Builders of robot arms and service robots need a right hand that fits their machines as bought. It must handle objects and tools made for people, so it needs four fingers and a thumb of about human size. Our customer supplies these builders and wants one five-finger dexterous hand that bolts to a standard arm flange.

Each finger must close on its own. The thumb must bend and swing separately. A grip must hold when the supply fails. Loose wires would snag, so only the supply plug may show. Users must be able to replace a damaged finger on site with hand tools.

| Subject | Target or limit |
|---|---|
| Volume | 200 a year |
| Cost to build | €3,000 at most |
| Length, with anything that enters the flange | 260 mm at most |
| Palm width, thumb excluded | 100 mm at most |
| Palm thickness, thumb and wrist end excluded | 50 mm at most |
| Mass | 850 g at most |
| Joints | 16 |
| Knuckle bend; thumb swing | at least 80° each |
| Force at each digit's tip | 12 N |
| Payload on any one tip | 1.2 kg |
| Load hung in four hooked fingers | 15 kg |
| Full close, unloaded | 1.5 s at most |
| Tip repeatability, same approach | 0.2 mm |
| Power, five digits closing with 12 N | 43 W at 24 V |
| Arm flange | ISO 9409-1-50-4-M6 |
| Supply and CAN FD | one four-pin M8 plug, 3 A |
| Surroundings | indoors, dry, up to 40 °C |

The designer's answer:

Axes: x runs along the finger pins, y to the back of the hand, z to the fingertips.

**1. What the loads ask**

A 1.2 kg payload weighs 11.8 N, so the 12 N tip force covers it. The worst case is the longest finger held straight. The 15 kg hook load is 147 N, or 37 N a finger if shared evenly.

**2. Sixteen joints from six motors**

One motor per joint is the obvious layout. A servo of the size needed weighs about 29 g, so sixteen weigh 470 g. With the other 584 g of the hand that makes 1,054 g, over the limit. Six servos weigh 176 g. They drive four knuckles, the thumb's first bend and its swing; links drive the other ten joints.

Cords could do the same job. On a pulley of 6 mm radius, which is all a 15 mm finger allows, 12 N at 90.7 mm needs 181 N in the cord. Cord stretch then works against repeatability, and every joint needs a strong return. I choose rigid links.

**3. Servos that hold without current**

Each servo has a brushless motor, 36:1 gears and a screw of 0.8 mm lead. The screw is about 35 % efficient, so it locks itself and needs no brake. It gives 200 N rated, 300 N peak and 16 mm/s unloaded.

Four servos lie side by side in the back of the frame at the finger pitch of 19.2 mm. Ribs of 4.6 mm leave the inner two 14.6 mm each for bodies 12 mm wide; the outer bays are open at the side.

The swing servo must lie across the palm. A straight one is 62.8 mm between pins when closed, which would put its rear pin at x = -52, outside the palm. Folding the motor beside the screw cuts this to 42.8 mm.

**4. A finger that curls from one push**

The rod pushes a 12 mm crank on the back of the first segment. A crossed coupler runs from the knuckle bracket to the palm side of the middle segment; a second does the same for the end segment. Uncrossed, they would straighten the finger as the knuckle bends.

When straight, the middle joint turns 0.64 times as fast as the knuckle and the end joint 0.76 times. Followers add to the motor's load:

| Drive | Needed | Rated |
|---|---|---|
| Knuckle | 12 N × (90.7 + 0.64 × 43.7 + 0.76 × 19.7) mm = 1.6 N·m | 200 N × 9.4 mm = 1.9 N·m |
| Thumb bend | 12 N × (51 + 1.06 × 21 + 0.19 × 130.5) mm = 1.2 N·m | 1.6 N·m |
| Thumb swing | 11.8 N × 87 mm = 1.0 N·m | 200 N × 6.5 mm = 1.3 N·m |

The straight finger takes 170 N in the rod and 195 N in the first coupler. In a closed grip, rated thrust could put an estimated 530 N into that coupler. Its weakest section is the eye: 530 / ((4.6 - 3) × 3) = 110 MPa. Half-hard 301 stainless bears that, but the controller still lowers the force limit as a digit curls.

**5. Thin walls round small pins**

First and middle segments are closed tubes with the couplers inside. They are milled from 7075, with 1.2 mm front and back walls. The first segment's cheeks are 3.4 mm thick. The 14 mm crank pin sits only 2.4 mm deep in one of them, where peak thrust presses with 150 / (2.4 × 2) = 31 MPa.

Knuckle brackets are 420 stainless. The coupler's fixed pin sits in cheeks only 2.4 mm wide, and any give there is magnified at the tip.

Joints use stock 2 mm hardened dowels in bronze bushes reamed to 2.03 mm. Each bush leaves its pin 0.02 mm of play. Springs hold the pins against the side that a grip loads.

**6. A thumb that swings in the palm**

A 4 mm shaft carries the thumb between two flanged bronze bushes, 34.6 mm apart at block centres. A 12 N side load at the tip puts about 12 × 132 / 34.6 = 46 N on the upper bush, besides the servo's thrust.

The base link hinges on the carrier and holds its own servo. One coupler rocks this root by up to 20° as the thumb bends; another curls the tip.

**7. Skin without moulds**

The cuff, two covers, thumb sleeve and three thumb shells are seven different PA12 parts. At an assumed €10,000 a mould, injection moulding would add €350 a hand in the first year. Nylon powder printing needs no mould and allows undercuts; most palm walls are 1.7 mm.

The cost aim also decides sharing. Ring and index fingers are identical, and three fingers use the same end segment. Rubber pads are pressed in small moulds, since grip needs real rubber.

**8. The wrist must come apart**

The cuff covers the four M6 flange screws. A separate 6061 plate therefore bolts to the arm first. The hand drops between its ridges and two M4 screws draw it tight from the back. The hook load shears these by 147 / (2 × 8.8) = 8 MPa. Its tilting moment, which loads them more, is still to be worked out.

**9. Wires that move with the thumb**

Finger leads run behind the frame to one board. The thumb's lead has free loops of 37 and 70 mm, a clamp between them, and a grommet where it passes the frame. The six drivers draw at most 6 × 0.4 = 2.4 A, which leaves room for the board within the plug's 3 A.

**Making**

- Milled: 6061 frame and wrist plate; 7075 segments, thumb links, carrier, anchors and bearing blocks; 420 brackets; 303 rod ends. End segments are turned first.
- Laser cut from 3 mm 301 sheet, then reamed: all couplers.
- Turned: phosphor bronze bushes.
- Pressed: NBR pads.
- Powder printed: PA12 skin and lead clamp.
- Bought: servos built to order, dowels, springs, screws, connectors. The control board is an FR4 assembly.

**Assembly**

1. Press in and ream the bushes; bond the fingertip pads.
2. Build each finger from bracket to tip, then pin on its servo and anchor.
3. Screw the finger units to the frame.
4. Fit the swing unit, then the thumb with its shells already on, then the lead clamp.
5. Fit grommet, board and leads, then the cuff and supply plug.
6. Fit back cover, palm cover, pad, thumb sleeve and wrist plate; the plate comes off again for mounting on the arm.
7. Run each servo gently to its stops and store limits just inside them.

For service, the thumb sleeve, palm pad and both covers come off. Four screws and a plug then free a finger with its servo. The little finger also needs the swing anchor removed.

**Check against the brief**

- Volume: not shown; only the rubber pads need moulds, but a source for 1,200 servos a year must be found.
- Cost: not costed. Printed skin, shared finger parts and stock dowels serve it. Servos and milled parts must be quoted before release.
- Length: met, 236 of 260 mm with the spigot.
- Palm width: met, 89.5 of 100 mm.
- Palm thickness: met, 45 of 50 mm.
- Mass: met, 760 of 850 g, without the missing release.
- Joints and separate motions: met, 16 and six.
- Knuckle bend and thumb swing: met, 90° each for 80°.
- Tip force: to be tested. The straight middle finger takes 170 N of the rod's 200 N, and an estimated 185 N with springs and friction.
- Payload: to be tested. Across the thumb it takes 157 N, and an estimated 190 N with spring and friction.
- Hook load: to be tested in the curled grip, once uneven sharing and the tilting moment on the wrist screws are worked out.
- Closing: met, 17.4 / 16 = 1.1 s unloaded; limit 1.5 s.
- Repeatability: to be tested. At the straight middle tip, 0.2 mm is 0.2 × 9.4 / 133.6 = 0.014 mm of rod travel; whether the potentiometer resolves that must be worked out first.
- Power: to be tested; estimated at 1.8 A, right at the limit. If it is more, loaded digits must close more slowly.
- Grip without supply: met at rest by the self-locking screws, whose 35 % efficiency is under 50 %; to be tested under the arm's vibration.
- Release without supply: missed. A grip stays shut until power returns, even on someone's fingers. Before any hand goes to a customer, each servo needs a release that works by hand without current and with the covers on. The model has no such release. Still to be worked out are what it uncouples while the rod is jammed with up to 300 N, how it fits where the ribs leave the inner servos 1.3 mm a side, and how it is reached through the covers while the hand is closed.
- Flange and plug: met, four M6 on a 50 mm circle; four-pin M8, 3 A.
- No loose wires: met, all leads run inside the skin.
- Finger replacement: to be tested. Hand tools fit every screw, but the index finger's anchor screws must be reached past the thumb.
- Surroundings: the open joints suit dry rooms only; board and servo temperatures at 40 °C are to be tested.

Three weak spots stay open. A push against the springs finds the pivot play, an estimated 2 mm at a straight fingertip. Nothing slips on overload: 21 N on the straight middle fingertip brings the rod to 300 N, so the arm must not drive the fingers into things. The drive needs an overload slip, or the buyer must be asked to limit the arm's force. There is no touch sensing; grip force comes from motor current. Whether this and the play suit the buyer is still to be asked.

design.py (build123d, millimetres) builds the pieces and their assembly, and ends with product, the parts list, where each made piece names the folder of its shop programs. Part 1 of 3:

FILE: design.py
"""Five-finger robot hand, right: 16 joints, six linear servos, crossed couplers.

Heights count from the wrist face: z runs to the fingertips, x to the thumb, and the palm looks to -y.
Finger and thumb pieces have x along their pins, y to their back and z along the digit; side outlines are (y, z).
"""
import math
from bisect import bisect
from collections import defaultdict
from functools import cache
from itertools import accumulate

from build123d import *


def polar(radius, angle, about=(0, 0)):
    return about[0] + radius * math.cos(math.radians(angle)), about[1] + radius * math.sin(math.radians(angle))


def up(point, length):
    return point[0], point[1] + length


# ---- Pins, bushes and screws
PIN_SEAT, PIN_PRESS, PIN_LENGTHS, PIN_CHAMFER = 2, 0.01, (6, 8, 10, 12, 14, 16), 0.2  # stock p6 dowels to ISO 8734, but never over length, in reamed H7 holes
PIN = PIN_SEAT + PIN_PRESS
DOWEL_SLIP, DOWEL_CLEAR, DOWEL_DEPTH, DOWEL_PROUD = 2.03, 2.1, 3.5, 2  # holes in what sits on dowels
BUSH_SEAT, BUSH_PRESS, BUSH_BORE, BUSH_CHAMFER = 3, 0.015, 2.03, 0.15  # H7/s6; the reamer goes through again once a bush is in
LEAD_IN = 0.3
M2, M2_CLEAR, M2_SINK, M4, M4_CLEAR = 2, 2.2, 4.5, 4, 4.5
SUNK_HEAD, CAP_HEAD, M4_HEAD = (4.48, 0, 1.3), (3.8, 2, 1.5), (7, 4, 3)  # diameter, height, key: ISO 10642, ISO 4762
SIDE_PLAY = 0.1

# ---- Fingers
PITCH, FINGER_MID = 19.2, -2.5
FINGER_Y, KNUCKLE_Z = -3.5, 138
LENGTHS = {"Short": (39, 20, 22), "Medium": (42, 22, 24), "Long": (47, 24, 24)}  # first, middle and end segment
FINGERS = {"little": "Short", "ring": "Medium", "middle": "Long", "index": "Medium"}
FINGER_X = {name: FINGER_MID + (k - 1.5) * PITCH for k, name in enumerate(FINGERS)}
FIRST_W, FIRST_T = 15, 15
MIDDLE_W, MIDDLE_T = 14.4, 14
PALM_EDGE_R, BACK_EDGE_R = 3, 5
TUBE_WALL, TUNNEL_W = 1.2, 6.4
TONGUE_W, TONGUE_R, CHEEK_R, BOSS_R = 8, 3.1, 3.6, 2.1
FORK_W, FORK_R, TONGUE_NECK_R = TONGUE_W + 2 * SIDE_PLAY, 2.1, 1.4
SLOT_END, TUNNEL_END, END_SLOT_FLOOR = 6.3, 8.3, TONGUE_R + 0.3
RELIEF, RELIEF_R = 7.6, 3  # the palm wall ends this far below a joint
SHOULDER, SHOULDER_BEVEL = 4.2, ((-7, 5.9), (-2.8, 4.2))
BACK_SEAM, SEAM, SHOULDER_STEP = 5.9, 0.3, (-1, 1.5)
KNUCKLE = (-3.5, 0)
KNUCKLE_R, KNUCKLE_RELIEF_Z, PALM_WALL_START, BACK_WALL_START = 3.3, 5.5, 9, -3.7
CRANK, CRANK_EAR_R, CRANK_RUN_OUT = polar(12, -33, KNUCKLE), 2.5, 1.5  # the back edges are square below the run-out
# The first coupler curls the middle joint slowly at first and faster as the finger closes: that spares the servo when straight and the coupler when closed
KNUCKLE_STAY, MIDDLE_CURL = polar(5.6, 66, KNUCKLE), polar(5.4, 144)  # its pins in the bracket and, from the middle joint, in the middle segment
MIDDLE_STAY = polar(4.5, 58)  # second coupler's pin in the first segment, from the middle joint
CURL = polar(4.7, 140)  # its pin in the end segment, from the end joint
COUPLER_T, COUPLER_W, EYE_R = 3, 2.5, 2.3
SECOND_KNEES = (2, 8), (-3.4, -1.5)  # of the second coupler, from its lower and its upper joint
# Springs hold every pin against the side of its bush that a grip loads, whichever way up the hand is
SPRING_PIN, SPRING_SPAN, SPRING_EYE_Y = (2.9, -6), 23, 1.5  # the pin lies in the open fork, below the middle joint
SPRING_HOLE, SPRING_SINK, SPRING_LUG_R = 1.2, 3.6, 1.4  # countersunk from both sides for the loop
SPRING_LOOP, SPRING_NECK, SPRING_CONE = 2.4, 0.9, 1.2  # extension springs are coned down to small loops, which bend less than full ones
FINGER_SPRING = (0.5, 4)  # wire and outside; 6 to 10 N
JOINT_SPRING, JOINT_SPRING_LEG, SPRING_BITE = (0.35, 4, 3.7), -55, 0.1  # wire, outside and length as fitted; 3.3 to 5.4 N mm
JOINT_SPRING_FREE = (JOINT_SPRING[0], 4.2)  # it closes as it is wound up, and must stay clear of its bush
GUIDE_W, SLOT_W = COUPLER_T + 2 * SIDE_PLAY, JOINT_SPRING[2] + SIDE_PLAY  # slots for a coupler, and for a coupler between a spring's legs
TIP_R, TIP_NOSE_R, TIP_FLAT_R, TIP_FLANK_R = 6.6, 4.3, 0.9, 30
PAD_START, PAD_PROUD = 7.4, 0.2
FINGERNAIL = (6.5, -12.5), (3.2, -1.6)  # a flat on the back, from the tip
GRIP_GROOVES, GRIP_PITCH, GRIP_W, GRIP_DEPTH = 4, 2.5, 0.5, 0.3
KEY_W, KEY_ENDS, KEY_H = 3, (12.4, 16.4), 2.5
KNUCKLE_RANGE, MIDDLE_RANGE, END_RANGE = 90, 91, 89
TIP_FORCE, TIP_PAYLOAD = 12, 1.2

# ---- Knuckle bracket, from the knuckle pin
TONGUE_FRONT, TONGUE_BACK, TONGUE_TOP, FRONT_WALL_TOP, FRONT_WALL_T = -4.5, 2, 7, 1.5, 1.5
CROWN = (TONGUE_FRONT + 2.5, TONGUE_TOP - 2.7, 2.5)  # centre and radius of the tongue's top
FLANGE_W, FLANGE_Y, FLANGE_Z = 17.6, (-5.5, -2.5), (-15, -4.3)
RAIL_DROP = -5.7
BRACKET_SCREWS, BRACKET_DOWEL = [(-6, -8), (6, -8)], (0, -8)

# ---- Linear servos and their ends
SERVO_W, SERVO_EYE_W, SERVO_EYE_R, SERVO_EYE_BORE, SERVO_EYE_LENGTH = 12, 6, 2.7, 2.04, 4.5
MOTOR_LENGTH, GEARS_LENGTH, SPUR_CASE, MOTOR_OFFSET = 22, 8.5, 7.5, 12.5  # the folded servo has spur gears at its rear
HOUSING_T, HOUSING_R, SCREW_NUT, THRUST_BEARING = 10, 3.5, 4, 3  # the screw's housing is as long as stroke and nut
FINGER_STROKE, THUMB_STROKE = 17.4, 14  # a servo's own stops lie just beyond the ends of its joint's range
ROD_D, ROD_STUD, ROD_STUD_LENGTH = 4, 2.5, 5
ROD_OUT = {FINGER_STROKE: 1.2, THUMB_STROKE: 0.5}  # what stands out of the housing at the inner stop
ROD_END_LENGTH, ROD_END_R, ROD_END_STEM, ROD_END_THREAD = 7.5, 2.5, 4.4, 4.4
LOCK_NUT, LOCK_NUT_H, ROD_ADJUST = 5, 1.25, 0.5  # ISO 4035: the rod end is set by half turns, a turn each way, and locked
ROD_REACH = ROD_ADJUST + LOCK_NUT_H + ROD_END_LENGTH
ANCHOR_W, ANCHOR_GAP, ANCHOR_BASE, ANCHOR_H = 10.2, SERVO_EYE_W + 2 * SIDE_PLAY, 4, 8
ANCHOR_PIN_Z, ANCHOR_TAIL, ANCHOR_TOE, ANCHOR_SCREWS = 64.5, 5.5, 3.5, (1.5, -3.5)
SWING_ANCHOR_X, SWING_ANCHOR_BASE, SWING_ANCHOR_SCREW = -31.7, 4, 7.2

# ---- Thumb
SWING_AT, SWING_POSE, SWING_RANGE = (18.5, -14), 28, (-10, 80)  # angles from straight ahead of the palm
LEAN, BEND_AT, BEND_RANGE = 29, (71, 122), 80  # the first bend: out from the swing axis, and height
THUMB_FIRST, THUMB_END, ROOT_RANGE, THUMB_END_RANGE = 30, 29, 20, 86
BEND = (-2.5, 0)
BEND_CRANK, BEND_STAY = polar(10.5, -43, BEND), polar(4.95, 55, BEND)
CRANK_FACE_W, CRANK_FACE_D, PUNCH_HOLE = 12, 3.4, 2.6  # a spot face for the crank's pin, and a way for the punch to the stay's
ROOT, ROOT_STAY, THUMB_SERVO_PIN = (-24, -79.5), (-7.3, -81), (0.5, -70)  # from the first bend
ROCKER, ROCKER_RUN_OUT = polar(4.2, 138, BEND), 8  # root coupler's pin in the first link: it swings evenly about the coupler's square
ROOT_COUPLER_W, TIP_KNEE = 3, (-3.4, THUMB_FIRST - 1.5)
ROOT_SPRING, ROOT_SPRING_PIN, ROOT_SPRING_X = (0.6, 4.4), (-11, -60.5), -3.95  # 7 to 14 N
ROOT_SPRING_SHANK = 3.5  # its lower loop reaches down beside the carrier's ear
BASE_W, CHANNEL_W, BASE_PALM, BASE_BACK, BASE_WEB = 16.6, 12.6, -13, 0.5, 1.4
BASE_SHOULDER, CHANNEL_TOP, WEB_END, BASE_EAR_R = -10.3, -16, -58, 3.2
LUG_END, FORK_FLOOR = THUMB_SERVO_PIN[1] + 3.3, THUMB_SERVO_PIN[0] - BASE_EAR_R - 0.4
BASE_TONGUE = [(2, -7, 0), (*BEND_STAY, BOSS_R), (*BEND, 2.8), (*polar(4.25, 226, BEND), -TONGUE_NECK_R), (-8, BASE_SHOULDER, 0)]
BASE_THROAT_R, PEG_LENGTH, PEG_R, PEG_PALM = 8, 14, 2, -3.4
BASE_SHELL_SCREW, FIRST_SHELL_SCREW, TIP_SHELL_SCREW = (-6.5, -42), (0, 15), (0, 10)
CARRIER_W, CARRIER_Z, ARM_BOTTOM, NOSE_TOP, HUB_D = CHANNEL_W - 2 * SIDE_PLAY, (43.5, 70), 45.3, 57, 7
ARM_ELBOW, STAY_EAR_R, ROOT_EAR_R, SPRING_RELIEF = 23, 3, 3.5, (-3.5, 21.5, 51)
TAIL, TAIL_R, ROD_SLOT_FLOOR, SWING_ROD_Z = polar(9.5, 240), 2.4, -3, 50
SWING_SPRING, SWING_SPRING_LEG = (1.1, 10, 12.8), 145  # 75 to 155 N mm
SHAFT_D, SHAFT_LENGTH, SHAFT_CHAMFER = 4, 40, 0.4  # ISO 8734 m6, hardened
SHAFT_SEAT = SHAFT_D - PIN_PRESS
SWING_SEAT, SWING_BUSH_D, SWING_BORE, SWING_FLANGE_D, SWING_FLANGE_T, SWING_BUSH_LENGTH, END_FLOAT = 6, 6.02, 4.03, 8, 1, 6, 0.05
BLOCK_T, BLOCK_R, BLOCK_W, BLOCK_FLANGE, BLOCK_SCREW, BLOCK_DOWEL = 6, 5.5, 23, 4, 8.8, -4
SLEEVE_SCREWS, SLEEVE_THREAD = [(0, 12), (0, 18.5)], 6.5
CLAMP, CLAMP_SCREW, CLAMP_GROOVE, CLAMP_PINCH = (6.6, 9.6, 2.4), (15.2, 49.4), 4, 0.1  # holds the thumb's lead on the carrier's side

SHELL_PLAY, SHELL_GAP = 0.2, 0.5  # to the link inside, and to the next shell
# Shell rows: along the thumb, left, right, palm side, back, fullness of the palm and the back half
BASE_SHELL = [(-72, -11.5, 11.5, -16.5, 13, 3.5, 2.7), (-50, -11.5, 11.5, -16.5, 13, 3.5, 2.7), (-28, -11.5, 11.5, -16.3, 13, 3.5, 2.7), (-7, -11, 11, -15, 11.8, 3.5, 2.6)]
FIRST_SHELL = [(-10, -10.6, 10.6, -10, 11.7, 2.8, 2.4), (11, -10.4, 10.4, -10.2, 11.4, 2.8, 2.3), (THUMB_FIRST + 0.1 - SHELL_GAP, -10.2, 10.2, -10, 11, 2.8, 2.3)]
TIP_SHELL = [(0.1, -10.2, 10.2, -10, 11, 2.7, 2.3), (6, -10.3, 10.3, -10.6, 10.7, 2.5, 2.3), (12, -10.2, 10.2, -11.3, 9.7, 2.3, 2.2), (17.5, -9.5, 9.5, -11.5, 7.7, 2.2, 2.1),
             (22, -8, 8, -10.9, 5, 2.1, 2), (25.5, -5.7, 5.7, -9.3, 1.9, 2, 2), (27.5, -3.3, 3.3, -7.2, -0.8, 2, 2), (THUMB_END - 0.7, -1.2, 1.2, -5.3, -2.9, 2, 2)]
SHELL_HEM_Z, SHELL_SEAT_D = 72.5, 5
SEAM_HOLE, SEAM_HOLES = 1.6, [(-3.3, -6), (0, THUMB_FIRST - 2)]  # at both seams of the first shell
BASE_SHELL_SEAT, FIRST_SHELL_SEAT, TIP_SHELL_SEAT = 11, 10, 9.6  # screw heads, from the middle
SERVO_ROOM = [(-80, 8, 11.5, 6), (-17.5, 8, 11.5, 6), (-12, 7.9, 10.3, 5.5), (0, 7.9, 10.3, 5.5)]  # along, half width, back, radius
TIP_BEVEL, FIRST_BEVEL = 55, 40
SEAM_SLANT, HEEL_R = 8, 9.4  # the seam between base and first shell touches this circle round the bend
TIP_PAD_SEAT, TIP_PAD_PROUD = ((-6.8, 10.4), (-1.5, THUMB_END)), 0.7
NAIL, NAIL_AT, NAIL_TILT, NAIL_GROOVE = (7.2, 9.5), 17, 22, 0.6
BASE_PAD, BASE_PAD_AT, BASE_PAD_SEAT = (17, 34), -31.5, -14.7
FIRST_PAD, FIRST_PAD_AT, FIRST_PAD_SEAT = (13, 12), 15.5, -9
SIDE_PAD_EDGE, SIDE_PAD_CROWN = 0.8, 2
SLEEVE_W, SLEEVE_Y, SLEEVE_TOP, SLEEVE_R, SLEEVE_FOOT_R, SLEEVE_WALL = 28, (-7, 15.6), -28.5, 11, 8, 1.8
NECK_W, NECK_TOP, NECK_FLARE, NECK_WALL, NECK_BLEND = 20.6, 70, (15, 30), 1.5, 10

# ---- Palm frame
FRAME_Y = (-9.5, 5.5)
BAY_FLOOR, WEB_FRONT, WEB_BACK = -5.5, -2.5, 1.5
FOOT_X, FOOT_Z, SILL_Z, FOOT_TOP = (21, 32), 4, 15, 22  # two feet stand below the sill
CROSS_RIB, CROSS_WALL, RIB_TOP = (55.5, ANCHOR_PIN_Z - ANCHOR_TAIL), (77.5, 80), 123
RAIL_TOP = KNUCKLE_Z + RAIL_DROP
RIB_W, RIB_X = 4.6, [FINGER_MID + k * PITCH for k in (-1, 0, 1)]
FRAME_LEFT = [(-40.5, RAIL_TOP, 1), (-40.5, 95, 60), (-37.5, 60, 60), (-34.8, 40, 60), (-FOOT_X[1], SILL_Z, 60)]
FRAME_RIGHT = [(FOOT_X[1], SILL_Z, 60), (33.5, 40, 60), (35.5, 100, 60), (35.5, RAIL_TOP, 1)]
ARCH_W, ARCH_TOP, BOARD_BAY_W = 18, 28, 57
BAY_WINDOW, BAY_WINDOW_Z = (10, 34), 102
SWING_WINDOW, SWING_WINDOW_AT = (23, 23), (-6.5, 43)
TAIL_POCKET_X, TAIL_POCKET_Z, TAIL_POCKET_FLOOR = (-18, 27), (43, 57.6), -1.3
CABLE_HOLE, CABLE_HOLE_AT, GROMMET = 7, (FINGER_MID, 65), (8.6, 3.2, 0.8)  # grommet: lips, bore, lip height; it grips the two leads
M2_THREAD, CUFF_THREAD = 5.5, 4.5
BACK_SCREWS = [(RIB_X[0], 73), (RIB_X[0], 98), (RIB_X[2], 98)]
PALM_SCREWS = [(RIB_X[0], 84), (RIB_X[0], 108), (RIB_X[2], 89), (RIB_X[2], 112)]
BLOCK_Z = [z + side * (END_FLOAT + SWING_FLANGE_T + BLOCK_T / 2) for z, side in zip(CARRIER_Z, (-1, 1))]

# ---- Wrist plate: it is bolted to the arm first; the hand then drops between its ridges and is drawn to the back one by two screws
PLATE, PLATE_R, PLATE_T, PLATE_CHAMFER = (73.6, 46.6), 21, 12, 0.5
ISO_PCD, ISO_CLEAR, ISO_SPIGOT, ISO_SPIGOT_H, ISO_DOWEL = 50, 6.6, 31.48, 3, 6  # tool side of ISO 9409-1-50-4-M6: four M6 x 10, 31.5 h7, 6 H7
RIDGE_Y, FOOT_PLAY, RIDGE_GAP = 12, 0.2, 14
FOOT_SCREWS, FOOT_DOWEL, FOOT_SCREW_HOLE = [(x, 8.2) for x in (-27.5, 27.5)], (-23.3, -2), 7.6
CUFF_SCREWS, CUFF_LUG_W, CUFF_LUG_T, CUFF_LUG_H = [(x, -5.5) for x in (-13.2, 13.2)], 6, 2.7, 7
SOCKET_AT, SOCKET_HOLE, SOCKET_BOSS, NUT_ROOM = (0, 26, 10.5), 10.2, 18.5, 15.5  # M8 panel socket, IEC 61076-2-104, in the back of the cuff's rim

# ---- Control board
BOARD, BOARD_T, BOARD_Z = (56, 41), 1.6, 34
BOARD_HOLES = [(x, y) for x in (-24, 24) for y in (-16.5, 10.5)]
BOARD_NOTCH = (9, 14)
SERVO_SOCKETS = [((k - 2.5) * 8.8, 17.1) for k in range(6)]
SUPPLY_SOCKET = (0, 4.6)

# ---- Leads. Ways are points and directions
LEAD_D, WIRE_D = 1.6, 1.1
LEAD_OUTLET = (0, SERVO_EYE_R + LEAD_D, SERVO_EYE_LENGTH)  # in the motor's rear face, behind the eye
FINGER_LEAD_WAY = ((0.75, 11.2, 60.8), (0.2, -1.4, -1))  # over the anchor's ears; x is a share of the way across to the socket
THUMB_LEAD_WAY = ((2.3, 9, 59.7), (1.5, -0.2, -1))  # behind the frame, below the middle finger's anchor
SUPPLY_LOOP = [((1.2, -7, 14.6), (0, -1, 0.45)), ((1.2, -15.5, 20.5), (0, 0, 1)), ((1.5, -9, 24.5), (0, 1, -0.15)), ((2, 3, 23), (0, 1, 0.1))]  # 62 long, through the arch; a point starts with the wires' spacing
SWING_LEAD_WAY = [([-22.5, -11.5, 64], [0.55, -0.1, 0.85]), ([-10, -11.5, 68], [1, 0.1, -0.2])]
# The thumb's lead has two free loops: 37 long in the sleeve's heel, whose ends part by 4, and 70 long in the swing bay, whose ends part by 12
HEEL_LOOP = [((0, 37, 51), (0.35, -0.7, -0.6)), ((7, 29, 48.6), (0.3, -0.95, 0.15))]
NECK_WAY = ((7.3, 1, 58.5), (0.3, -0.85, 0.45))
SWING_LOOP = [([3, -17.5, 61], [-1, -0.2, 0]), ([-12, -18.6, 60], [-1, 0, 0]), ([-17, -13.7, 60.5], [0, 1, 0.15]), ([-12, -8.8, 62], [1, 0, 0.3])]

# ---- Skin of the palm. Rows: height, left, right, palm side, back, fullness of the palm and the back half, depth of the flutes
PALM = [(17, -36, 36, -22.5, 22.5, 3, 3, 0), (32, -36.8, 36.2, -22.5, 22.5, 3.2, 3.1, 0), (47, -38.3, 36.7, -22.5, 22.5, 3.5, 3.3, 0),
        (62, -40.2, 37.5, -22.5, 22.4, 4, 3.6, 0), (77, -42, 38.3, -22.3, 21.8, 4.5, 3.9, 0), (92, -43.3, 39, -21.7, 20.5, 5, 4.2, 0.6),
        (107, -44, 39.4, -20.6, 18.5, 5.5, 4.5, 2.2), (122, -44, 39.2, -19, 15.8, 6, 4.5, 3), (137, -43, 38.3, -17, 12, 6, 4.5, 3)]
RIM, RIM_H, FLUTE_W = (-39, 39, -25.5, 25.5, 3, 3, 0), 12, 14
PALM_POINTS = (16, 36)  # spline points of a section, palm and back half
WALL, GAP = 1.7, 0.3
HORN, HORN_FROM = [(-16, 20, 0), (15, 20, 0), (15, 97, 8), (-16, 97, 12)], 25  # the cuff's side walls, as (y, z, radius)
SIDE_SEAM, BACK_COVER_TOP, LIP_Z = 0.5, 129, 127
PALM_COVER = [(-31.5, 29, 13), (29.5, 29, 13), (46, 100, 0), (46, 136.5, 0), (35, 136.5, 1), (33, 130.7, 4), (14, 131.2, 40), (3, 131.7, 20), (-3, 130.4, 20), (-27, 128.9, 60), (-38.2, 129.2, 3), (-40, 134, 1), (-48, 134, 0), (-48, 110, 0)]
SCALLOPS = [corner for x in RIB_X[::-1] for corner in ((x + 6, BACK_COVER_TOP, 10), (x, BACK_COVER_TOP - 2.5, 4), (x - 6, BACK_COVER_TOP, 10))]
BACK_COVER = [(-29, 29, 10), (25, 29, 10), (48, 100, 0), (48, BACK_COVER_TOP, 0), *SCALLOPS, (-50, BACK_COVER_TOP, 0), (-50, 100, 0)]
WINDOW_X, WINDOW_Z, WINDOW_BACK, WINDOW_R = 5.5, (42, 72.6), -3.5, 4
BULGE_X, BULGE_Y, BULGE_Z, BULGE_R = (26, 45.5), (-3.2, 13.5), (40, 74), 7.5
PAD_CORNERS = [(-33.3, 65.8), (29.3, 86.3), (31.3, 120), (-35.5, 109.3)]
PAD_MIDDLE, PAD_HALF = (-2, 96), (33, 21)
PAD_BOWS, PAD_R, PAD_FLOOR = [(0, 75.5), (30.7, 103), (-5, 117.2), (-35.1, 88)], 7, -17.4
PAD_STUDS = BACK_SCREWS + [(-29, 104), (-2, 82), (-2, 111), (25, 92), (25, 113)]  # three of their holes let the key reach the back cover's screws
STUD_HOLE, STUD_D, BARB_D, BARB_TIP, BARB_H = 4.5, 4.3, 5.5, 3.6, 1.8
GROOVE_ARC, GROOVES, GROOVE_PITCH, GROOVE_W, GROOVE_DEPTH = [(-36, 103.3), (-6, 110.7), (33, 114)], 8, 4.85, 0.8, 0.9
SIDE_MARK, SIDE_MARK_AT, SIDE_MARK_BOSS, SIDE_MARK_SKIRT = 6.4, (40.2, 6.2, 111), 9, 15
BACK_MARK, BACK_MARK_AT, MARK_T = 3, (-6, 22.3, 66), 0.4
POST_D, INSERT_D, INSERT_LENGTH, TRAY_T = 6, 3, 4, 1.3

FRONT = Plane.XZ  # outlines as (x, z); its normal is -y
SIDE = Plane.YZ
THROUGH = 60
UP, DOWN = (Align.CENTER, Align.CENTER, Align.MIN), (Align.CENTER, Align.CENTER, Align.MAX)


# ---- Outlines
def belt(plane, *wheels):
    """The face inside a belt laid anticlockwise round wheels (x, y, r): r > 0 is a round, r < 0 a hollow, r = 0 a corner."""
    spans = []
    for (xa, ya, ra), (xb, yb, rb) in zip(wheels, wheels[1:] + wheels[:1]):
        way = math.degrees(math.atan2(yb - ya, xb - xa) + math.asin((ra - rb) / math.hypot(xb - xa, yb - ya)))
        spans.append((polar(ra, way - 90, (xa, ya)), polar(rb, way - 90, (xb, yb)), way))
    edges = []
    for (x, y, r), (_, arrives, way_in), (leaves, goes_to, way_out) in zip(wheels, spans[-1:] + spans, spans):
        if r:
            turn = (way_out - way_in) % 360 if r > 0 else -((way_in - way_out) % 360)
            edges.append(Edge.make_three_point_arc(arrives, polar(r, way_in + turn / 2 - 90, (x, y)), leaves))
        edges.append(Edge.make_line(leaves, goes_to))
    return plane * Face(Wire(edges))


def rounded(plane, *corners, grow=0):
    """The face inside corners (x, y, radius), listed anticlockwise, and grown all round."""
    wheels = []
    for before, (x, y, r), after in zip(corners[-1:] + corners, corners, corners[1:] + corners[:1]):
        way_in = math.degrees(math.atan2(y - before[1], x - before[0]))
        turn = (math.degrees(math.atan2(after[1] - y, after[0] - x)) - way_in + 180) % 360 - 180
        signed = math.copysign(r, turn)
        centre = polar((signed if r else -grow) / math.cos(math.radians(turn / 2)), way_in + turn / 2 + 90, (x, y))
        wheels.append((*centre, signed + grow if r else 0))
    return belt(plane, *wheels)


def box(plane, x0, x1, y0, y1, low_r=0, high_r=None):
    """A rectangle, with one radius at its two low corners and one at its two high ones."""
    high_r = low_r if high_r is None else high_r
    return rounded(plane, (x0, y0, low_r), (x1, y0, low_r), (x1, y1, high_r), (x0, y1, high_r))


def circles(plane, d, *points):
    with BuildSketch(plane) as holes:
        with Locations(*points):
            Circle(d / 2)
    return holes.sketch


def slot(plane, start, end, width):
    return belt(plane, (*start, width / 2), (*end, width / 2))


def level(z):
    return Plane.XY.offset(z)


def front(y):
    return FRONT.offset(-y)


def lead_ins(d, way, *points):
    """Chamfers the mouths of holes that lie at these points and face that way."""
    with Locations(*[Plane(p, z_dir=way) for p in points]):
        Cone(d / 2 - LEAD_IN, d / 2 + LEAD_IN, 2 * LEAD_IN, align=DOWN, mode=Mode.SUBTRACT)


def pin_holes(d, width, *points, sides=(1, -1)):
    """Cuts reamed holes along x through the part that is being built, with a lead-in on the faces of that width."""
    extrude(circles(SIDE, d, *points), THROUGH, both=True, mode=Mode.SUBTRACT)
    for side in sides:
        lead_ins(d, (side, 0, 0), *[(side * width / 2, *p) for p in points])


def countersinks(way, depth, *points):
    """Cuts holes for M2 countersunk screws whose heads lie at these points and face that way."""
    with Locations(*[Plane(p, z_dir=way) for p in points]):
        Cylinder(M2_CLEAR / 2, depth, align=DOWN, mode=Mode.SUBTRACT)
        Cone(0.5, M2_SINK / 2, M2_SINK / 2 - 0.5, align=DOWN, mode=Mode.SUBTRACT)
        Cylinder(M2_SINK / 2, 2.5, align=UP, mode=Mode.SUBTRACT)


def section(z, x0, x1, y0, y1, n_palm, n_back, flutes=0, inset=0, counts=(10, 10)):
    """A full oval at height z: n = 2 is an ellipse, 6 nearly square. Flutes run down its back between the fingers."""
    halves = []
    for way, n, count in zip((-1, 1), (n_palm, n_back), counts):
        fine = []
        for k in range(361):
            c, s = polar(way, k / 2)
            reach = (abs(c) ** n + abs(s) ** n) ** (-1 / n)
            fine.append(Vector((x0 + x1) / 2 + ((x1 - x0) / 2 - inset) * reach * c, (y0 + y1) / 2 + ((y1 - y0) / 2 - inset) * reach * s, z))
        run, points = [0, *accumulate((b - a).length for a, b in zip(fine, fine[1:]))], []
        for k in range(count):
            i = bisect(run, along := run[-1] * k / count) - 1
            point = fine[i] + (fine[i + 1] - fine[i]) * ((along - run[i]) / (run[i + 1] - run[i]))
            aside = min(abs(point.X - x) for x in RIB_X) / FLUTE_W
            points.append(point - Vector(0, flutes * math.cos(math.pi * aside) ** 2 * (way > 0 and aside < 0.5), 0))
        ways = [Vector(0, end * way * run[-1] / count, 0) for end in (1, -1)]
        halves.append(Edge.make_spline([*points, fine[-1]], ways, parameters=list(range(count + 1)), scale=False))
    return Wire(halves)


def skin(rows, inset=0, counts=(10, 10)):
    return Solid.make_loft([section(*row, inset=inset, counts=counts) for row in rows])


# ---- Finger segments
def tube_section(z, width, thickness):
    return box(level(z), -width / 2, width / 2, -thickness / 2, thickness / 2, PALM_EDGE_R, BACK_EDGE_R)


def fork(z, thickness):
    """The gap between two cheeks: open to the palm side, closed by the back wall."""
    return box(level(z), -FORK_W / 2, FORK_W / 2, -thickness, thickness / 2 - TUBE_WALL, 0, FORK_R)


def tunnel(z, thickness):
    reach = thickness / 2 - TUBE_WALL - TUNNEL_W / 2
    return slot(level(z), (0, -reach), (0, reach), TUNNEL_W)


def cheek_end(length):
    """Round the joint at this length, and down the palm side past the room that the next segment folds into."""
    return (0, length, CHEEK_R), (-CHEEK_R - RELIEF_R, length - RELIEF + RELIEF_R, -RELIEF_R), (-FIRST_T, length - RELIEF, 0)


def square_edges(side, radius, run_out):
    """The foot of a first segment, whose palm edges (side -1) or back edges (1) are square up to where the rounding cutter runs out."""
    half, pilot = FIRST_W / 2, 0.5
    with BuildPart() as foot:
        radii = (PALM_EDGE_R, 0) if side > 0 else (0, BACK_EDGE_R)
        extrude(box(level(run_out), -half, half, *sorted((-side * FIRST_T / 2, side * FIRST_T)), *radii), -run_out - 12)
        for way in (1, -1):
            cutter = Plane((way * half, side * (FIRST_T / 2 + pilot), run_out), x_dir=(0, 0, -1), z_dir=(way, 0, 0))
            with BuildSketch(Plane(cutter.origin, x_dir=cutter.x_dir, z_dir=-cutter.y_dir)):
                Rectangle(radius + pilot, radius, align=(Align.MIN, Align.MAX))
                with Locations((radius + pilot, -radius)):
                    Circle(radius, mode=Mode.SUBTRACT)
            revolve(axis=Axis(cutter.origin, cutter.z_dir), mode=Mode.SUBTRACT)
    return foot.part


def first_segment(length, thumb=False):
    back, (pivot, crank) = FIRST_T / 2 + 1, (BEND, BEND_CRANK) if thumb else (KNUCKLE, CRANK)
    if thumb:
        ears, inside = (-1, PALM_EDGE_R, ROCKER_RUN_OUT), MIDDLE_T
        top = (back, 0, 0), (back, length - 4, 0)
        knuckle = (-FIRST_T / 2, ROCKER_RUN_OUT + 1, 0), (-FIRST_T / 2, ROCKER_RUN_OUT - 1, 0), (*ROCKER, BOSS_R), (*BEND, TONGUE_R)
    else:
        ears, inside = (1, BACK_EDGE_R, CRANK_RUN_OUT), FIRST_T
        top = (FIRST_T / 2, CRANK_RUN_OUT - 1, 0), (FIRST_T / 2, CRANK_RUN_OUT + 1, 0), (back, CRANK_RUN_OUT + 1, 0), (back, length + BACK_SEAM, 0), (*up(MIDDLE_STAY, length), BOSS_R)
        knuckle = (-FIRST_T / 2 - 1, PALM_WALL_START, 0), (KNUCKLE[0] - KNUCKLE_R - RELIEF_R, KNUCKLE_RELIEF_Z, -RELIEF_R), (*KNUCKLE, KNUCKLE_R)
    with BuildPart() as segment:
        add(square_edges(*ears))
        extrude(tube_section(ears[-1], FIRST_W, FIRST_T), length + 12)
        outline = belt(SIDE, (*crank, CRANK_EAR_R), *top, *cheek_end(length), (-FIRST_T, PALM_WALL_START, 0), *knuckle)
        extrude(outline, FIRST_W, both=True, mode=Mode.INTERSECT)
        extrude(box(level(BACK_WALL_START), -FORK_W / 2, FORK_W / 2, -FIRST_T, FIRST_T), -10, mode=Mode.SUBTRACT)
        extrude(fork(PALM_WALL_START, FIRST_T), -20, mode=Mode.SUBTRACT)
        extrude(fork(length - RELIEF, inside), 20, mode=Mode.SUBTRACT)
        extrude(tunnel(0, inside), length, mode=Mode.SUBTRACT)
        pin_holes(PIN_SEAT, FIRST_W, pivot, (0, length), ROCKER if thumb else up(MIDDLE_STAY, length))
        if thumb:
            extrude(circles(SIDE.offset(CRANK_FACE_W / 2), CRANK_FACE_D, crank), FIRST_W, mode=Mode.SUBTRACT)
            pin_holes(PIN_SEAT, CRANK_FACE_W, crank, sides=[1])
            extrude(circles(SIDE, PUNCH_HOLE, BEND_STAY), FIRST_W, mode=Mode.SUBTRACT)
            extrude(circles(SIDE, M2, FIRST_SHELL_SCREW), -FIRST_W, mode=Mode.SUBTRACT)
        else:
            pin_holes(PIN_SEAT, FIRST_W, crank, up(SPRING_PIN, length), sides=[1])
    return segment.part


def middle_segment(length):
    back, seam, neck_r = MIDDLE_T / 2 + 1, BACK_SEAM + SEAM, TONGUE_NECK_R
    neck_y = MIDDLE_STAY[0] + 0.1
    with BuildPart() as segment:
        extrude(tube_section(-5, MIDDLE_W, MIDDLE_T), length + 10)
        outline = belt(SIDE, (0, 0, TONGUE_R), (neck_y, MIDDLE_STAY[1], -neck_r), (neck_y, seam - neck_r, -neck_r), (back, seam, 0), (back, length + SHOULDER - SEAM, 0),
                       *cheek_end(length), (-FIRST_T, SHOULDER_BEVEL[0][1], 0), (*SHOULDER_BEVEL[0], 0), (*MIDDLE_CURL, EYE_R))
        extrude(outline, MIDDLE_W, both=True, mode=Mode.INTERSECT)
        for side in (1, -1):  # shoulders, clear of the first segment's cheeks
            room = rounded(SIDE.offset(side * TONGUE_W / 2), (-back, -5, 0), (back, -5, 0), (back, seam, 0), (SHOULDER_STEP[1], seam, 2), (SHOULDER_STEP[0], SHOULDER, 0), *[(*p, 0) for p in SHOULDER_BEVEL[::-1]], (-back, SHOULDER_BEVEL[0][1], 0))
            extrude(room, side * MIDDLE_W, mode=Mode.SUBTRACT)
        extrude(fork(length - RELIEF, MIDDLE_T), 20, mode=Mode.SUBTRACT)
        extrude(tunnel(TUNNEL_END, MIDDLE_T), length, mode=Mode.SUBTRACT)
        reach = MIDDLE_T / 2 - TUBE_WALL - SLOT_W / 2 - 0.1
        extrude(slot(level(-5), (0, -reach), (0, reach), SLOT_W), length, mode=Mode.SUBTRACT)
        extrude(slot(level(SLOT_END), (0, -MIDDLE_T), (0, 0), SLOT_W), -12, mode=Mode.SUBTRACT)
        pin_holes(BUSH_SEAT, TONGUE_W, (0, 0))
        pin_holes(PIN_SEAT, TONGUE_W, MIDDLE_CURL, sides=[1])
        pin_holes(PIN_SEAT, MIDDLE_W, (0, length))
    return segment.part


def tip_outline(length, proud=0):
    """Half the turned fingertip, as (radius, z); with the pad's proud it reaches the full length."""
    nose = (TIP_FLAT_R, length - PAD_PROUD - TIP_NOSE_R, TIP_NOSE_R + proud)
    return belt(FRONT, (0, -TONGUE_R - 0.5, 0), (TIP_R + proud, -TONGUE_R - 0.5, 0), (TIP_R - TIP_FLANK_R, PAD_START + 0.4, TIP_FLANK_R + proud), nose, (0, length - PAD_PROUD + proud, 0))


def tip_key(play=0):
    return slot(FRONT, *[(0, z) for z in KEY_ENDS], KEY_W + 2 * play)


def end_segment(length):
    out, neck_r = TIP_R + 1, TONGUE_NECK_R
    with BuildPart() as segment:
        revolve(tip_outline(length), Axis.Z)
        outline = belt(SIDE, (0, 0, TONGUE_R), (TONGUE_R + neck_r, SHOULDER - neck_r, -neck_r), (out, SHOULDER, 0), (out, length, 0), (-out, length, 0), (*SHOULDER_BEVEL[0], 0), (*CURL, EYE_R))
        extrude(outline, out, both=True, mode=Mode.INTERSECT)
        for side in (1, -1):
            room = rounded(SIDE.offset(side * TONGUE_W / 2), (-out, -5, 0), (out, -5, 0), (out, SHOULDER, 0), *[(*p, 0) for p in SHOULDER_BEVEL[::-1]])
            extrude(room, side * out, mode=Mode.SUBTRACT)
        extrude(slot(front(END_SLOT_FLOOR), (0, -10), (0, SLOT_END - SLOT_W / 2), SLOT_W), 2 * out, mode=Mode.SUBTRACT)
        extrude(box(FRONT, -out, out, PAD_START, length), out, mode=Mode.SUBTRACT)  # seat of the pad
        extrude(tip_key(), KEY_H)
        root, edge = (up(p, length) for p in FINGERNAIL)
        extrude(rounded(SIDE, (*root, 0), (out, root[1], 0), (out, edge[1], 0), (*edge, 0)), out, both=True, mode=Mode.SUBTRACT)
        pin_holes(BUSH_SEAT, TONGUE_W, (0, 0))
        pin_holes(PIN_SEAT, TONGUE_W, CURL, sides=[1])
    return segment.part


def fingertip_pad(length):
    with BuildPart() as pad:
        revolve(tip_outline(length, PAD_PROUD), Axis.Z, -180)
        with Locations(*[(0, 0, PAD_START + (k + 1) * GRIP_PITCH) for k in range(GRIP_GROOVES)]):
            Cylinder(FIRST_W, GRIP_W, mode=Mode.SUBTRACT)
        revolve(tip_outline(length, PAD_PROUD - GRIP_DEPTH), Axis.Z, -180)  # floor of the grooves
        split(bisect_by=level(PAD_START + 0.05))
        extrude(tip_key(0.05), KEY_H + 0.1, mode=Mode.SUBTRACT)
    return pad.part


def coupler_outline(path, spring_eye=None, width=COUPLER_W):
    """A flat link along the path, with an eye at each end, in the plane of the sheet."""
    with BuildSketch() as outline:
        for start, end in zip(path, path[1:]):
            add(slot(Plane.XY, start, end, width))
        with Locations(path[0], path[-1]):
            Circle(EYE_R)
        if spring_eye:
            (y0, z0), (y1, z1) = path
            low, high = ((y0 + (y1 - y0) * (z - z0) / (z1 - z0), z) for z in (spring_eye[1] - 3.5, spring_eye[1] + 0.8))
            add(belt(Plane.XY, (*low, 1), (*spring_eye, SPRING_LUG_R), (*high, 1)))
    return outline.sketch


def coupler(path, spring_eye=None, width=COUPLER_W):
    with BuildPart() as link:
        extrude(coupler_outline(path, spring_eye, width), COUPLER_T, dir=(0, 0, 1))
        extrude(circles(Plane.XY, BUSH_SEAT, path[0], path[-1]), COUPLER_T, mode=Mode.SUBTRACT)
        lead_ins(BUSH_SEAT, (0, 0, 1), (*path[0], COUPLER_T), (*path[-1], COUPLER_T))
        if spring_eye:
            with Locations(Plane((*spring_eye, COUPLER_T)), Plane((*spring_eye, 0), z_dir=(0, 0, -1))):
                CounterSinkHole(SPRING_HOLE / 2, SPRING_SINK / 2, counter_sink_angle=90)
    return link.part


def first_coupler_path(length):
    return [KNUCKLE_STAY, up(MIDDLE_CURL, length)]


def spring_eye(length):
    return SPRING_EYE_Y, length + SPRING_PIN[1] - SPRING_SPAN


def second_coupler_path(length):
    """An S that passes the springs of both joints."""
    return [MIDDLE_STAY, SECOND_KNEES[0], up(SECOND_KNEES[1], length), up(CURL, length)]


ROOT_COUPLER_PATH = [ROCKER, ROOT_STAY]
TIP_COUPLER_PATH = [BEND_STAY, TIP_KNEE, up(CURL, THUMB_FIRST)]


def make_short_first_segment():
    return first_segment(LENGTHS["Short"][0])


def make_medium_first_segment():
    return first_segment(LENGTHS["Medium"][0])


def make_long_first_segment():
    return first_segment(LENGTHS["Long"][0])


def make_short_middle_segment():
    return middle_segment(LENGTHS["Short"][1])


def make_medium_middle_segment():
    return middle_segment(LENGTHS["Medium"][1])


def make_long_middle_segment():
    return middle_segment(LENGTHS["Long"][1])


def make_short_end_segment():
    return end_segment(LENGTHS["Short"][2])


def make_long_end_segment():
    return end_segment(LENGTHS["Long"][2])


def make_short_fingertip_pad():
    return fingertip_pad(LENGTHS["Short"][2])


def make_long_fingertip_pad():
    return fingertip_pad(LENGTHS["Long"][2])


def make_short_first_coupler():
    return coupler(first_coupler_path(LENGTHS["Short"][0]), spring_eye(LENGTHS["Short"][0]))


def make_medium_first_coupler():
    return coupler(first_coupler_path(LENGTHS["Medium"][0]), spring_eye(LENGTHS["Medium"][0]))


def make_long_first_coupler():
    return coupler(first_coupler_path(LENGTHS["Long"][0]), spring_eye(LENGTHS["Long"][0]))


def make_short_second_coupler():
    return coupler(second_coupler_path(LENGTHS["Short"][1]))


def make_medium_second_coupler():
    return coupler(second_coupler_path(LENGTHS["Medium"][1]))


def make_long_second_coupler():
    return coupler(second_coupler_path(LENGTHS["Long"][1]))


BRACKET_STAY = (KNUCKLE_STAY[0] - KNUCKLE[0], KNUCKLE_STAY[1])


def make_knuckle_bracket():
    """Its origin is the knuckle pin."""
    with BuildPart() as bracket:
        extrude(belt(SIDE, (FLANGE_Y[0], RAIL_DROP, 0), (TONGUE_BACK, RAIL_DROP, 0), (*BRACKET_STAY, BOSS_R), CROWN, (FLANGE_Y[0], FLANGE_Z[1], 0)), TONGUE_W / 2, both=True)
        extrude(box(front(FLANGE_Y[1]), -FLANGE_W / 2, FLANGE_W / 2, *FLANGE_Z, 2, 0.8), FLANGE_Y[1] - FLANGE_Y[0])
        extrude(slot(front(TONGUE_FRONT + FRONT_WALL_T), (0, -1), (0, 12), GUIDE_W), -12, mode=Mode.SUBTRACT)
        extrude(slot(FRONT, (0, FRONT_WALL_TOP + GUIDE_W / 2), (0, 12), GUIDE_W), 12, mode=Mode.SUBTRACT)
        pin_holes(BUSH_SEAT, TONGUE_W, (0, 0), sides=[1])
        pin_holes(PIN_SEAT, TONGUE_W, BRACKET_STAY, sides=[1])
        countersinks((0, -1, 0), 4, *[(x, FLANGE_Y[0], z) for x, z in BRACKET_SCREWS])
        extrude(circles(FRONT, DOWEL_SLIP, BRACKET_DOWEL), 10, mode=Mode.SUBTRACT)
        lead_ins(DOWEL_SLIP, (0, -1, 0), (BRACKET_DOWEL[0], FLANGE_Y[0], BRACKET_DOWEL[1]))
    return bracket.part


def bush(length):
    with BuildPart() as sleeve:
        Cylinder((BUSH_SEAT + BUSH_PRESS) / 2, length)
        chamfer(sleeve.edges().filter_by(GeomType.CIRCLE), BUSH_CHAMFER)
        Hole(BUSH_BORE / 2)
    return sleeve.part


def make_eye_bush():
    return bush(COUPLER_T)


def make_joint_bush():
    return bush(TONGUE_W)


def make_swing_bush():
    """Its origin is the face of the flange that lies on the block."""
    with BuildPart() as sleeve:
        Cylinder(SWING_BUSH_D / 2, SWING_BUSH_LENGTH - SWING_FLANGE_T, align=DOWN)
        chamfer(sleeve.faces().sort_by(Axis.Z)[0].edges(), LEAD_IN)
        Cylinder(SWING_FLANGE_D / 2, SWING_FLANGE_T, align=UP)
        chamfer(sleeve.faces().sort_by(Axis.Z)[-1].edges(), BUSH_CHAMFER)
        Hole(SWING_BORE / 2)
    return sleeve.part


# ---- Springs, as fitted
def extension_spring(wire, outside, start, end, crossed, shank=0):
    """Along z, with a cone and a loop at each end; start and end are where the loops bear."""
    inside = SPRING_LOOP / 2
    loops = start + inside, end - inside
    low, high = loops[0] + shank + SPRING_NECK, loops[1] - SPRING_NECK
    flank = [(inside + wire / 2, low), (outside / 2, low + SPRING_CONE), (outside / 2, high - SPRING_CONE), (inside + wire / 2, high)]
    with BuildPart() as spring:
        with Locations(Plane((0, 0, loops[0]), z_dir=(0, 1, 0) if crossed else (1, 0, 0)), Plane((0, 0, loops[1]), z_dir=(1, 0, 0))):
            Torus(inside + wire / 2, wire / 2)
        with BuildSketch(FRONT):
            Polygon(*flank, *[(r - wire, z) for r, z in flank[::-1]], align=None)
        revolve(axis=Axis.Z)
        if shank:
            with Locations((0, inside + wire / 2, loops[0])):
                Cylinder(0.45 * wire, shank + SPRING_NECK + SPRING_CONE / 2, align=UP)
    return spring.part


def make_finger_spring():
    """From the hole in the coupler to the pin."""
    return extension_spring(*FINGER_SPRING, SPRING_HOLE / 2, math.hypot(SPRING_SPAN, SPRING_PIN[0] - SPRING_EYE_Y) + PIN / 2, crossed=True)


def make_root_spring():
    return extension_spring(*ROOT_SPRING, -PIN / 2, math.dist(ROOT_STAY, ROOT_SPRING_PIN) + PIN / 2, crossed=False, shank=ROOT_SPRING_SHANK)


def leg_on_pin(spring, end, pin):
    """Heading and length of the leg at that end (1 or -1) of a torsion spring, which presses on a pin."""
    distance, aside = math.hypot(*pin), (spring[1] + PIN) / 2 - SPRING_BITE
    return math.degrees(math.atan2(pin[1], pin[0]) + end * math.asin(aside / distance)), math.sqrt(distance ** 2 - aside ** 2) + PIN / 2


def leg_on_wall(spring, end, heading, normal, distance):
    """The same for a leg whose tip presses on a wall, at that distance in the direction of the normal."""
    start = polar((spring[1] - spring[0]) / 2, heading - 90 * end - normal)[0]
    return heading, (distance + SPRING_BITE - spring[0] / 2 - start) / math.cos(math.radians(heading - normal))


def leg_point(spring, end, heading, length):
    wire, outside, width = spring
    return *polar(length, heading, polar((outside - wire) / 2, heading - 90 * end)), end * (width - wire) / 2


MIDDLE_LEGS = leg_on_pin(JOINT_SPRING, 1, MIDDLE_CURL), leg_on_pin(JOINT_SPRING, -1, SPRING_PIN)
END_LEGS = leg_on_pin(JOINT_SPRING, 1, CURL), leg_on_wall(JOINT_SPRING, -1, JOINT_SPRING_LEG, 0, MIDDLE_T / 2 - TUBE_WALL)
SWING_LEGS = leg_on_wall(SWING_SPRING, 1, SWING_SPRING_LEG, 90, WEB_FRONT - SWING_AT[1]), leg_on_pin(SWING_SPRING, -1, polar(math.hypot(*TAIL), math.degrees(math.atan2(*TAIL[::-1])) + 180 + SWING_POSE))


def torsion_spring(size, legs):
    """Round z, with a straight leg at each end."""
    wire, outside, width = size
    with BuildPart() as spring:
        Cylinder(outside / 2, width)
        Hole(outside / 2 - wire)
        for end, (heading, length) in zip((1, -1), legs):
            with Locations(Plane(leg_point(size, end, heading, 0), z_dir=(*polar(1, heading), 0))):
                Cylinder(0.48 * wire, length, align=UP)
    return spring.part


def make_middle_spring():
    return torsion_spring(JOINT_SPRING, MIDDLE_LEGS)


def make_end_spring():
    return torsion_spring(JOINT_SPRING, END_LEGS)


def make_swing_spring():
    return torsion_spring(SWING_SPRING, SWING_LEGS)


# ---- Servos, rod ends and anchors: z along the rod, x along the pins
def servo_eye(top):
    return belt(SIDE, (0, 0, SERVO_EYE_R), (SERVO_EYE_R, top, 0), (-SERVO_EYE_R, top, 0))


def housing_end(stroke, folded=False):
    return SERVO_EYE_LENGTH + (SPUR_CASE + THRUST_BEARING if folded else MOTOR_LENGTH + GEARS_LENGTH) + SCREW_NUT + stroke


def servo_case(stroke, folded=False):
    """Eye, motor, gears with the thrust bearing, and the screw's housing, in which potentiometer and driver lie beside the screw."""
    half, end, travel = SERVO_W / 2, housing_end(stroke, folded), SCREW_NUT + stroke
    with BuildPart() as case:
        extrude(servo_eye(SERVO_EYE_LENGTH + 1), SERVO_EYE_W / 2, both=True)
        if folded:
            extrude(box(level(SERVO_EYE_LENGTH), -half, MOTOR_OFFSET + half, -half, half, 4), SPUR_CASE)
            extrude(circles(level(SERVO_EYE_LENGTH + SPUR_CASE), SERVO_W - 0.2, (MOTOR_OFFSET, 0)), MOTOR_LENGTH)
        else:
            extrude(circles(level(SERVO_EYE_LENGTH), SERVO_W - 0.2, (0, 0)), MOTOR_LENGTH + GEARS_LENGTH)
        extrude(box(level(end), -half, half, -HOUSING_T / 2, HOUSING_T / 2, HOUSING_R), -travel - THRUST_BEARING * folded)
        extrude(circles(level(end), ROD_D + 0.06, (0, 0)), -travel, mode=Mode.SUBTRACT)
        pin_holes(SERVO_EYE_BORE, SERVO_EYE_W, (0, 0))
    return case.part

def make_servo_case():
    return servo_case(FINGER_STROKE)


def make_thumb_servo_case():
    return servo_case(THUMB_STROKE)


def make_swing_servo_case():
    return servo_case(THUMB_STROKE, folded=True)


def servo_rod(stroke):
    """Its origin is the root of the stud."""
    with BuildPart() as rod:
        extrude(circles(Plane.XY, ROD_D, (0, 0)), -stroke - SCREW_NUT - ROD_OUT[stroke])
        extrude(circles(Plane.XY, ROD_STUD, (0, 0)), ROD_STUD_LENGTH)
    return rod.part


def make_servo_rod():
    return servo_rod(FINGER_STROKE)


def make_thumb_servo_rod():
    return servo_rod(THUMB_STROKE)


def make_swing_servo_rod():
    return servo_rod(THUMB_STROKE)


def make_rod_end():
    half = ROD_END_STEM / 2
    with BuildPart() as end:
        outline = belt(SIDE, (-half, -ROD_END_LENGTH, 0), (half, -ROD_END_LENGTH, 0), (half, -ROD_END_R, 0), (0, 0, ROD_END_R), (-half, -ROD_END_R, 0))
        extrude(outline, TONGUE_W / 2, both=True)
        for side in (1, -1):
            extrude(box(FRONT, *sorted((side * half, side * TONGUE_W)), -2 * ROD_END_LENGTH, -ROD_END_R), TONGUE_W, both=True, mode=Mode.SUBTRACT)
        pin_holes(BUSH_SEAT, TONGUE_W, (0, 0))
        extrude(circles(level(-ROD_END_LENGTH), ROD_STUD, (0, 0)), ROD_END_THREAD, mode=Mode.SUBTRACT)
    return end.part


def make_servo_anchor():
    """Its origin is the pin; it stands on the frame's back and abuts the cross rib."""
    seat, base = -ANCHOR_H, ANCHOR_BASE - ANCHOR_H
    with BuildPart() as anchor:
        outline = belt(SIDE, (seat, -ANCHOR_TAIL, 0), (base, -ANCHOR_TAIL, 0), (0, 0, SERVO_EYE_R), (base, ANCHOR_TOE, 0), (seat, ANCHOR_TOE, 0))
        extrude(outline, ANCHOR_W / 2, both=True)
        extrude(box(front(base), -ANCHOR_GAP / 2, ANCHOR_GAP / 2, -20, 20), -10, mode=Mode.SUBTRACT)
        pin_holes(PIN_SEAT, ANCHOR_W, (0, 0))
        extrude(circles(FRONT, M2, *[(0, z) for z in ANCHOR_SCREWS]), 10, mode=Mode.SUBTRACT)
    return anchor.part


def make_swing_anchor():
    """Its origin is the pin; it stands on the frame's front, with a screw on each side."""
    seat, half = -ANCHOR_H, SWING_ANCHOR_SCREW + 2.3
    with BuildPart() as anchor:
        extrude(belt(SIDE, (seat, -SERVO_EYE_R, 0), (0, 0, SERVO_EYE_R), (seat, SERVO_EYE_R, 0)), ANCHOR_W / 2, both=True)
        extrude(box(front(seat), -half, half, -SERVO_EYE_R, SERVO_EYE_R), -SWING_ANCHOR_BASE)
        extrude(box(front(seat + SWING_ANCHOR_BASE), -ANCHOR_GAP / 2, ANCHOR_GAP / 2, -20, 20), -10, mode=Mode.SUBTRACT)
        pin_holes(PIN_SEAT, ANCHOR_W, (0, 0))
        extrude(circles(FRONT, M2_CLEAR, (-SWING_ANCHOR_SCREW, 0), (SWING_ANCHOR_SCREW, 0)), 10, mode=Mode.SUBTRACT)
        extrude(circles(FRONT, DOWEL_CLEAR, (0, 0)), 10, mode=Mode.SUBTRACT)
    return anchor.part


# ---- Thumb. The carrier and the sleeve have y outward from the swing axis; the base link and its shell lean on them
LEANING = Pos(0, *BEND_AT) * Rot(-LEAN, 0, 0)


def upright(point):
    """A point of the leaning thumb, as (out from the swing axis, height)."""
    place = (LEANING * Pos(0, *point)).position
    return place.Y, place.Z


def make_thumb_carrier():
    (low, high), half, (relief_x, relief_y, relief_z) = CARRIER_Z, CARRIER_W / 2, SPRING_RELIEF
    root, stay = upright(ROOT), upright(ROOT_STAY)
    with BuildPart() as carrier:
        extrude(belt(level(low), (half, 40, 0), (-half, 40, 0), (-half, 0, 0), (*TAIL, TAIL_R), (0, 0, half)), high - low)
        outline = belt(SIDE, (-12, low, 0), (half, low, 0), (half + 2.2, ARM_BOTTOM - FORK_R, -FORK_R), (ARM_ELBOW, ARM_BOTTOM + STAY_EAR_R, STAY_EAR_R),
                       (*stay, STAY_EAR_R), (*root, ROOT_EAR_R), (root[0] - ROOT_EAR_R, NOSE_TOP, 0), (-12, NOSE_TOP, 0))
        extrude(outline, 12, both=True, mode=Mode.INTERSECT)
        extrude(circles(level(NOSE_TOP), HUB_D, (0, 0)), high - NOSE_TOP)  # carries the swing spring
        extrude(box(SIDE, -20, ROD_SLOT_FLOOR, SWING_ROD_Z - FORK_W / 2, SWING_ROD_Z + FORK_W / 2, FORK_R), 12, both=True, mode=Mode.SUBTRACT)
        extrude(slot(level(low), (0, stay[0] - 2.2), (0, 50), GUIDE_W), high - low, mode=Mode.SUBTRACT)
        extrude(box(SIDE.offset(relief_x), relief_y, 50, relief_z, high, FORK_R), -half, mode=Mode.SUBTRACT)  # bares the pin for the root spring
        for d, at in ((SHAFT_SEAT, (0, 0)), (PIN_SEAT, TAIL)):
            extrude(circles(level(low), d, at), THROUGH, mode=Mode.SUBTRACT)
            lead_ins(d, (0, 0, -1), (*at, low))
        extrude(circles(level(ARM_BOTTOM), M2, *SLEEVE_SCREWS), SLEEVE_THREAD, mode=Mode.SUBTRACT)
        extrude(circles(SIDE.offset(half), M2, CLAMP_SCREW), -M2_THREAD, mode=Mode.SUBTRACT)
        pin_holes(BUSH_SEAT, CARRIER_W, root)
        pin_holes(PIN_SEAT, CARRIER_W, stay, sides=[1])
    return carrier.part


def make_lead_clamp():
    """It lies on x = 0, with its screw at the origin."""
    length, height, thickness = CLAMP
    with BuildPart() as clamp:
        extrude(box(SIDE, -length / 2, length / 2, -length / 2, height - length / 2, 2, 0.5), thickness)
        extrude(box(FRONT, -1, LEAD_D, *[CLAMP_GROOVE + side * (LEAD_D - CLAMP_PINCH) / 2 for side in (-1, 1)]), length, both=True, mode=Mode.SUBTRACT)
        countersinks((1, 0, 0), thickness, (thickness, 0, 0))
    return clamp.part


BLOCK_REACH = WEB_FRONT - SWING_AT[1]


def make_bearing_block():
    """Its origin is the mouth of the bush's seat."""
    step, half = BLOCK_REACH - BLOCK_FLANGE, BLOCK_W / 2
    with BuildPart() as block:
        outline = belt(Plane.XY, (0, 0, BLOCK_R), (BLOCK_R + 1.6, step - 1.6, -1.6), (half, step, 0), (half, BLOCK_REACH, 0), (-half, BLOCK_REACH, 0), (-half, step, 0), (-BLOCK_R - 1.6, step - 1.6, -1.6))
        extrude(outline, -BLOCK_T)
        Hole(SWING_SEAT / 2)
        lead_ins(SWING_SEAT, (0, 0, 1), (0, 0, 0))
        extrude(circles(front(step - 0.5), M2_CLEAR, (-BLOCK_SCREW, -BLOCK_T / 2), (BLOCK_SCREW, -BLOCK_T / 2)), -10, mode=Mode.SUBTRACT)
        extrude(circles(front(BLOCK_REACH), DOWEL_CLEAR, (BLOCK_DOWEL, -BLOCK_T / 2)), DOWEL_DEPTH, mode=Mode.SUBTRACT)
    return block.part


def make_thumb_base_link():
    """Its origin is the first bend's level, on the thumb's centre line."""
    floor, half = BASE_PALM + BASE_WEB, CHANNEL_W / 2
    with BuildPart() as link:
        outline = belt(SIDE, (*ROOT, BASE_EAR_R), (*THUMB_SERVO_PIN, CRANK_EAR_R), (BASE_BACK, WEB_END, 0), (BASE_BACK, CHANNEL_TOP, 0), *BASE_TONGUE,
                       (BASE_PALM, BASE_SHOULDER, 0), (BASE_PALM - BASE_THROAT_R, WEB_END - 5, -BASE_THROAT_R))
        extrude(outline, BASE_W / 2, both=True)
        for side in (1, -1):
            extrude(box(SIDE.offset(side * TONGUE_W / 2), -20, 20, BASE_SHOULDER, 20), side * BASE_W, mode=Mode.SUBTRACT)
        extrude(box(front(floor), -half, half, LUG_END, CHANNEL_TOP, FORK_R), -20, mode=Mode.SUBTRACT)  # bed of the servo
        extrude(box(FRONT, -ANCHOR_GAP / 2, ANCHOR_GAP / 2, -90, WEB_END), 10, both=True, mode=Mode.SUBTRACT)
        extrude(box(front(FORK_FLOOR), -half, half, -90, WEB_END, 3.1), 40, mode=Mode.SUBTRACT)  # fork over the carrier
        extrude(box(front(floor), -GUIDE_W / 2, GUIDE_W / 2, CHANNEL_TOP - 1, 20), -20, mode=Mode.SUBTRACT)
        pin_holes(PIN_SEAT, BASE_W, ROOT, THUMB_SERVO_PIN, ROOT_SPRING_PIN)
        pin_holes(BUSH_SEAT, TONGUE_W, BEND)
        pin_holes(PIN_SEAT, TONGUE_W, BEND_STAY, sides=[1])
        extrude(circles(SIDE, M2, BASE_SHELL_SCREW), BASE_W, both=True, mode=Mode.SUBTRACT)
    return link.part


def make_thumb_first_link():
    return first_segment(THUMB_FIRST, thumb=True)


def peg_outline(play=0):
    return belt(SIDE, (0, 0, TONGUE_R + play), *[(y, PEG_LENGTH - PEG_R, PEG_R + play) for y in (TONGUE_R - PEG_R, PEG_PALM + PEG_R)], (*CURL, EYE_R + play))


def make_thumb_end_link():
    with BuildPart() as link:
        extrude(peg_outline(), TONGUE_W / 2, both=True)
        extrude(box(FRONT, -SLOT_W / 2, SLOT_W / 2, -10, SLOT_END), 10, both=True, mode=Mode.SUBTRACT)
        pin_holes(BUSH_SEAT, TONGUE_W, (0, 0))
        pin_holes(PIN_SEAT, TONGUE_W, CURL)
        extrude(circles(SIDE, M2, TIP_SHELL_SCREW), TONGUE_W, both=True, mode=Mode.SUBTRACT)
    return link.part


def make_thumb_root_coupler():
    return coupler(ROOT_COUPLER_PATH, width=ROOT_COUPLER_W)


def make_thumb_tip_coupler():
    return coupler(TIP_COUPLER_PATH)


def side_pad_outline(size, at, y, play=0):
    return box(front(y), -size[0] / 2 - play, size[0] / 2 + play, at - size[1] / 2 - play, at + size[1] / 2 + play, 3.5 + play)
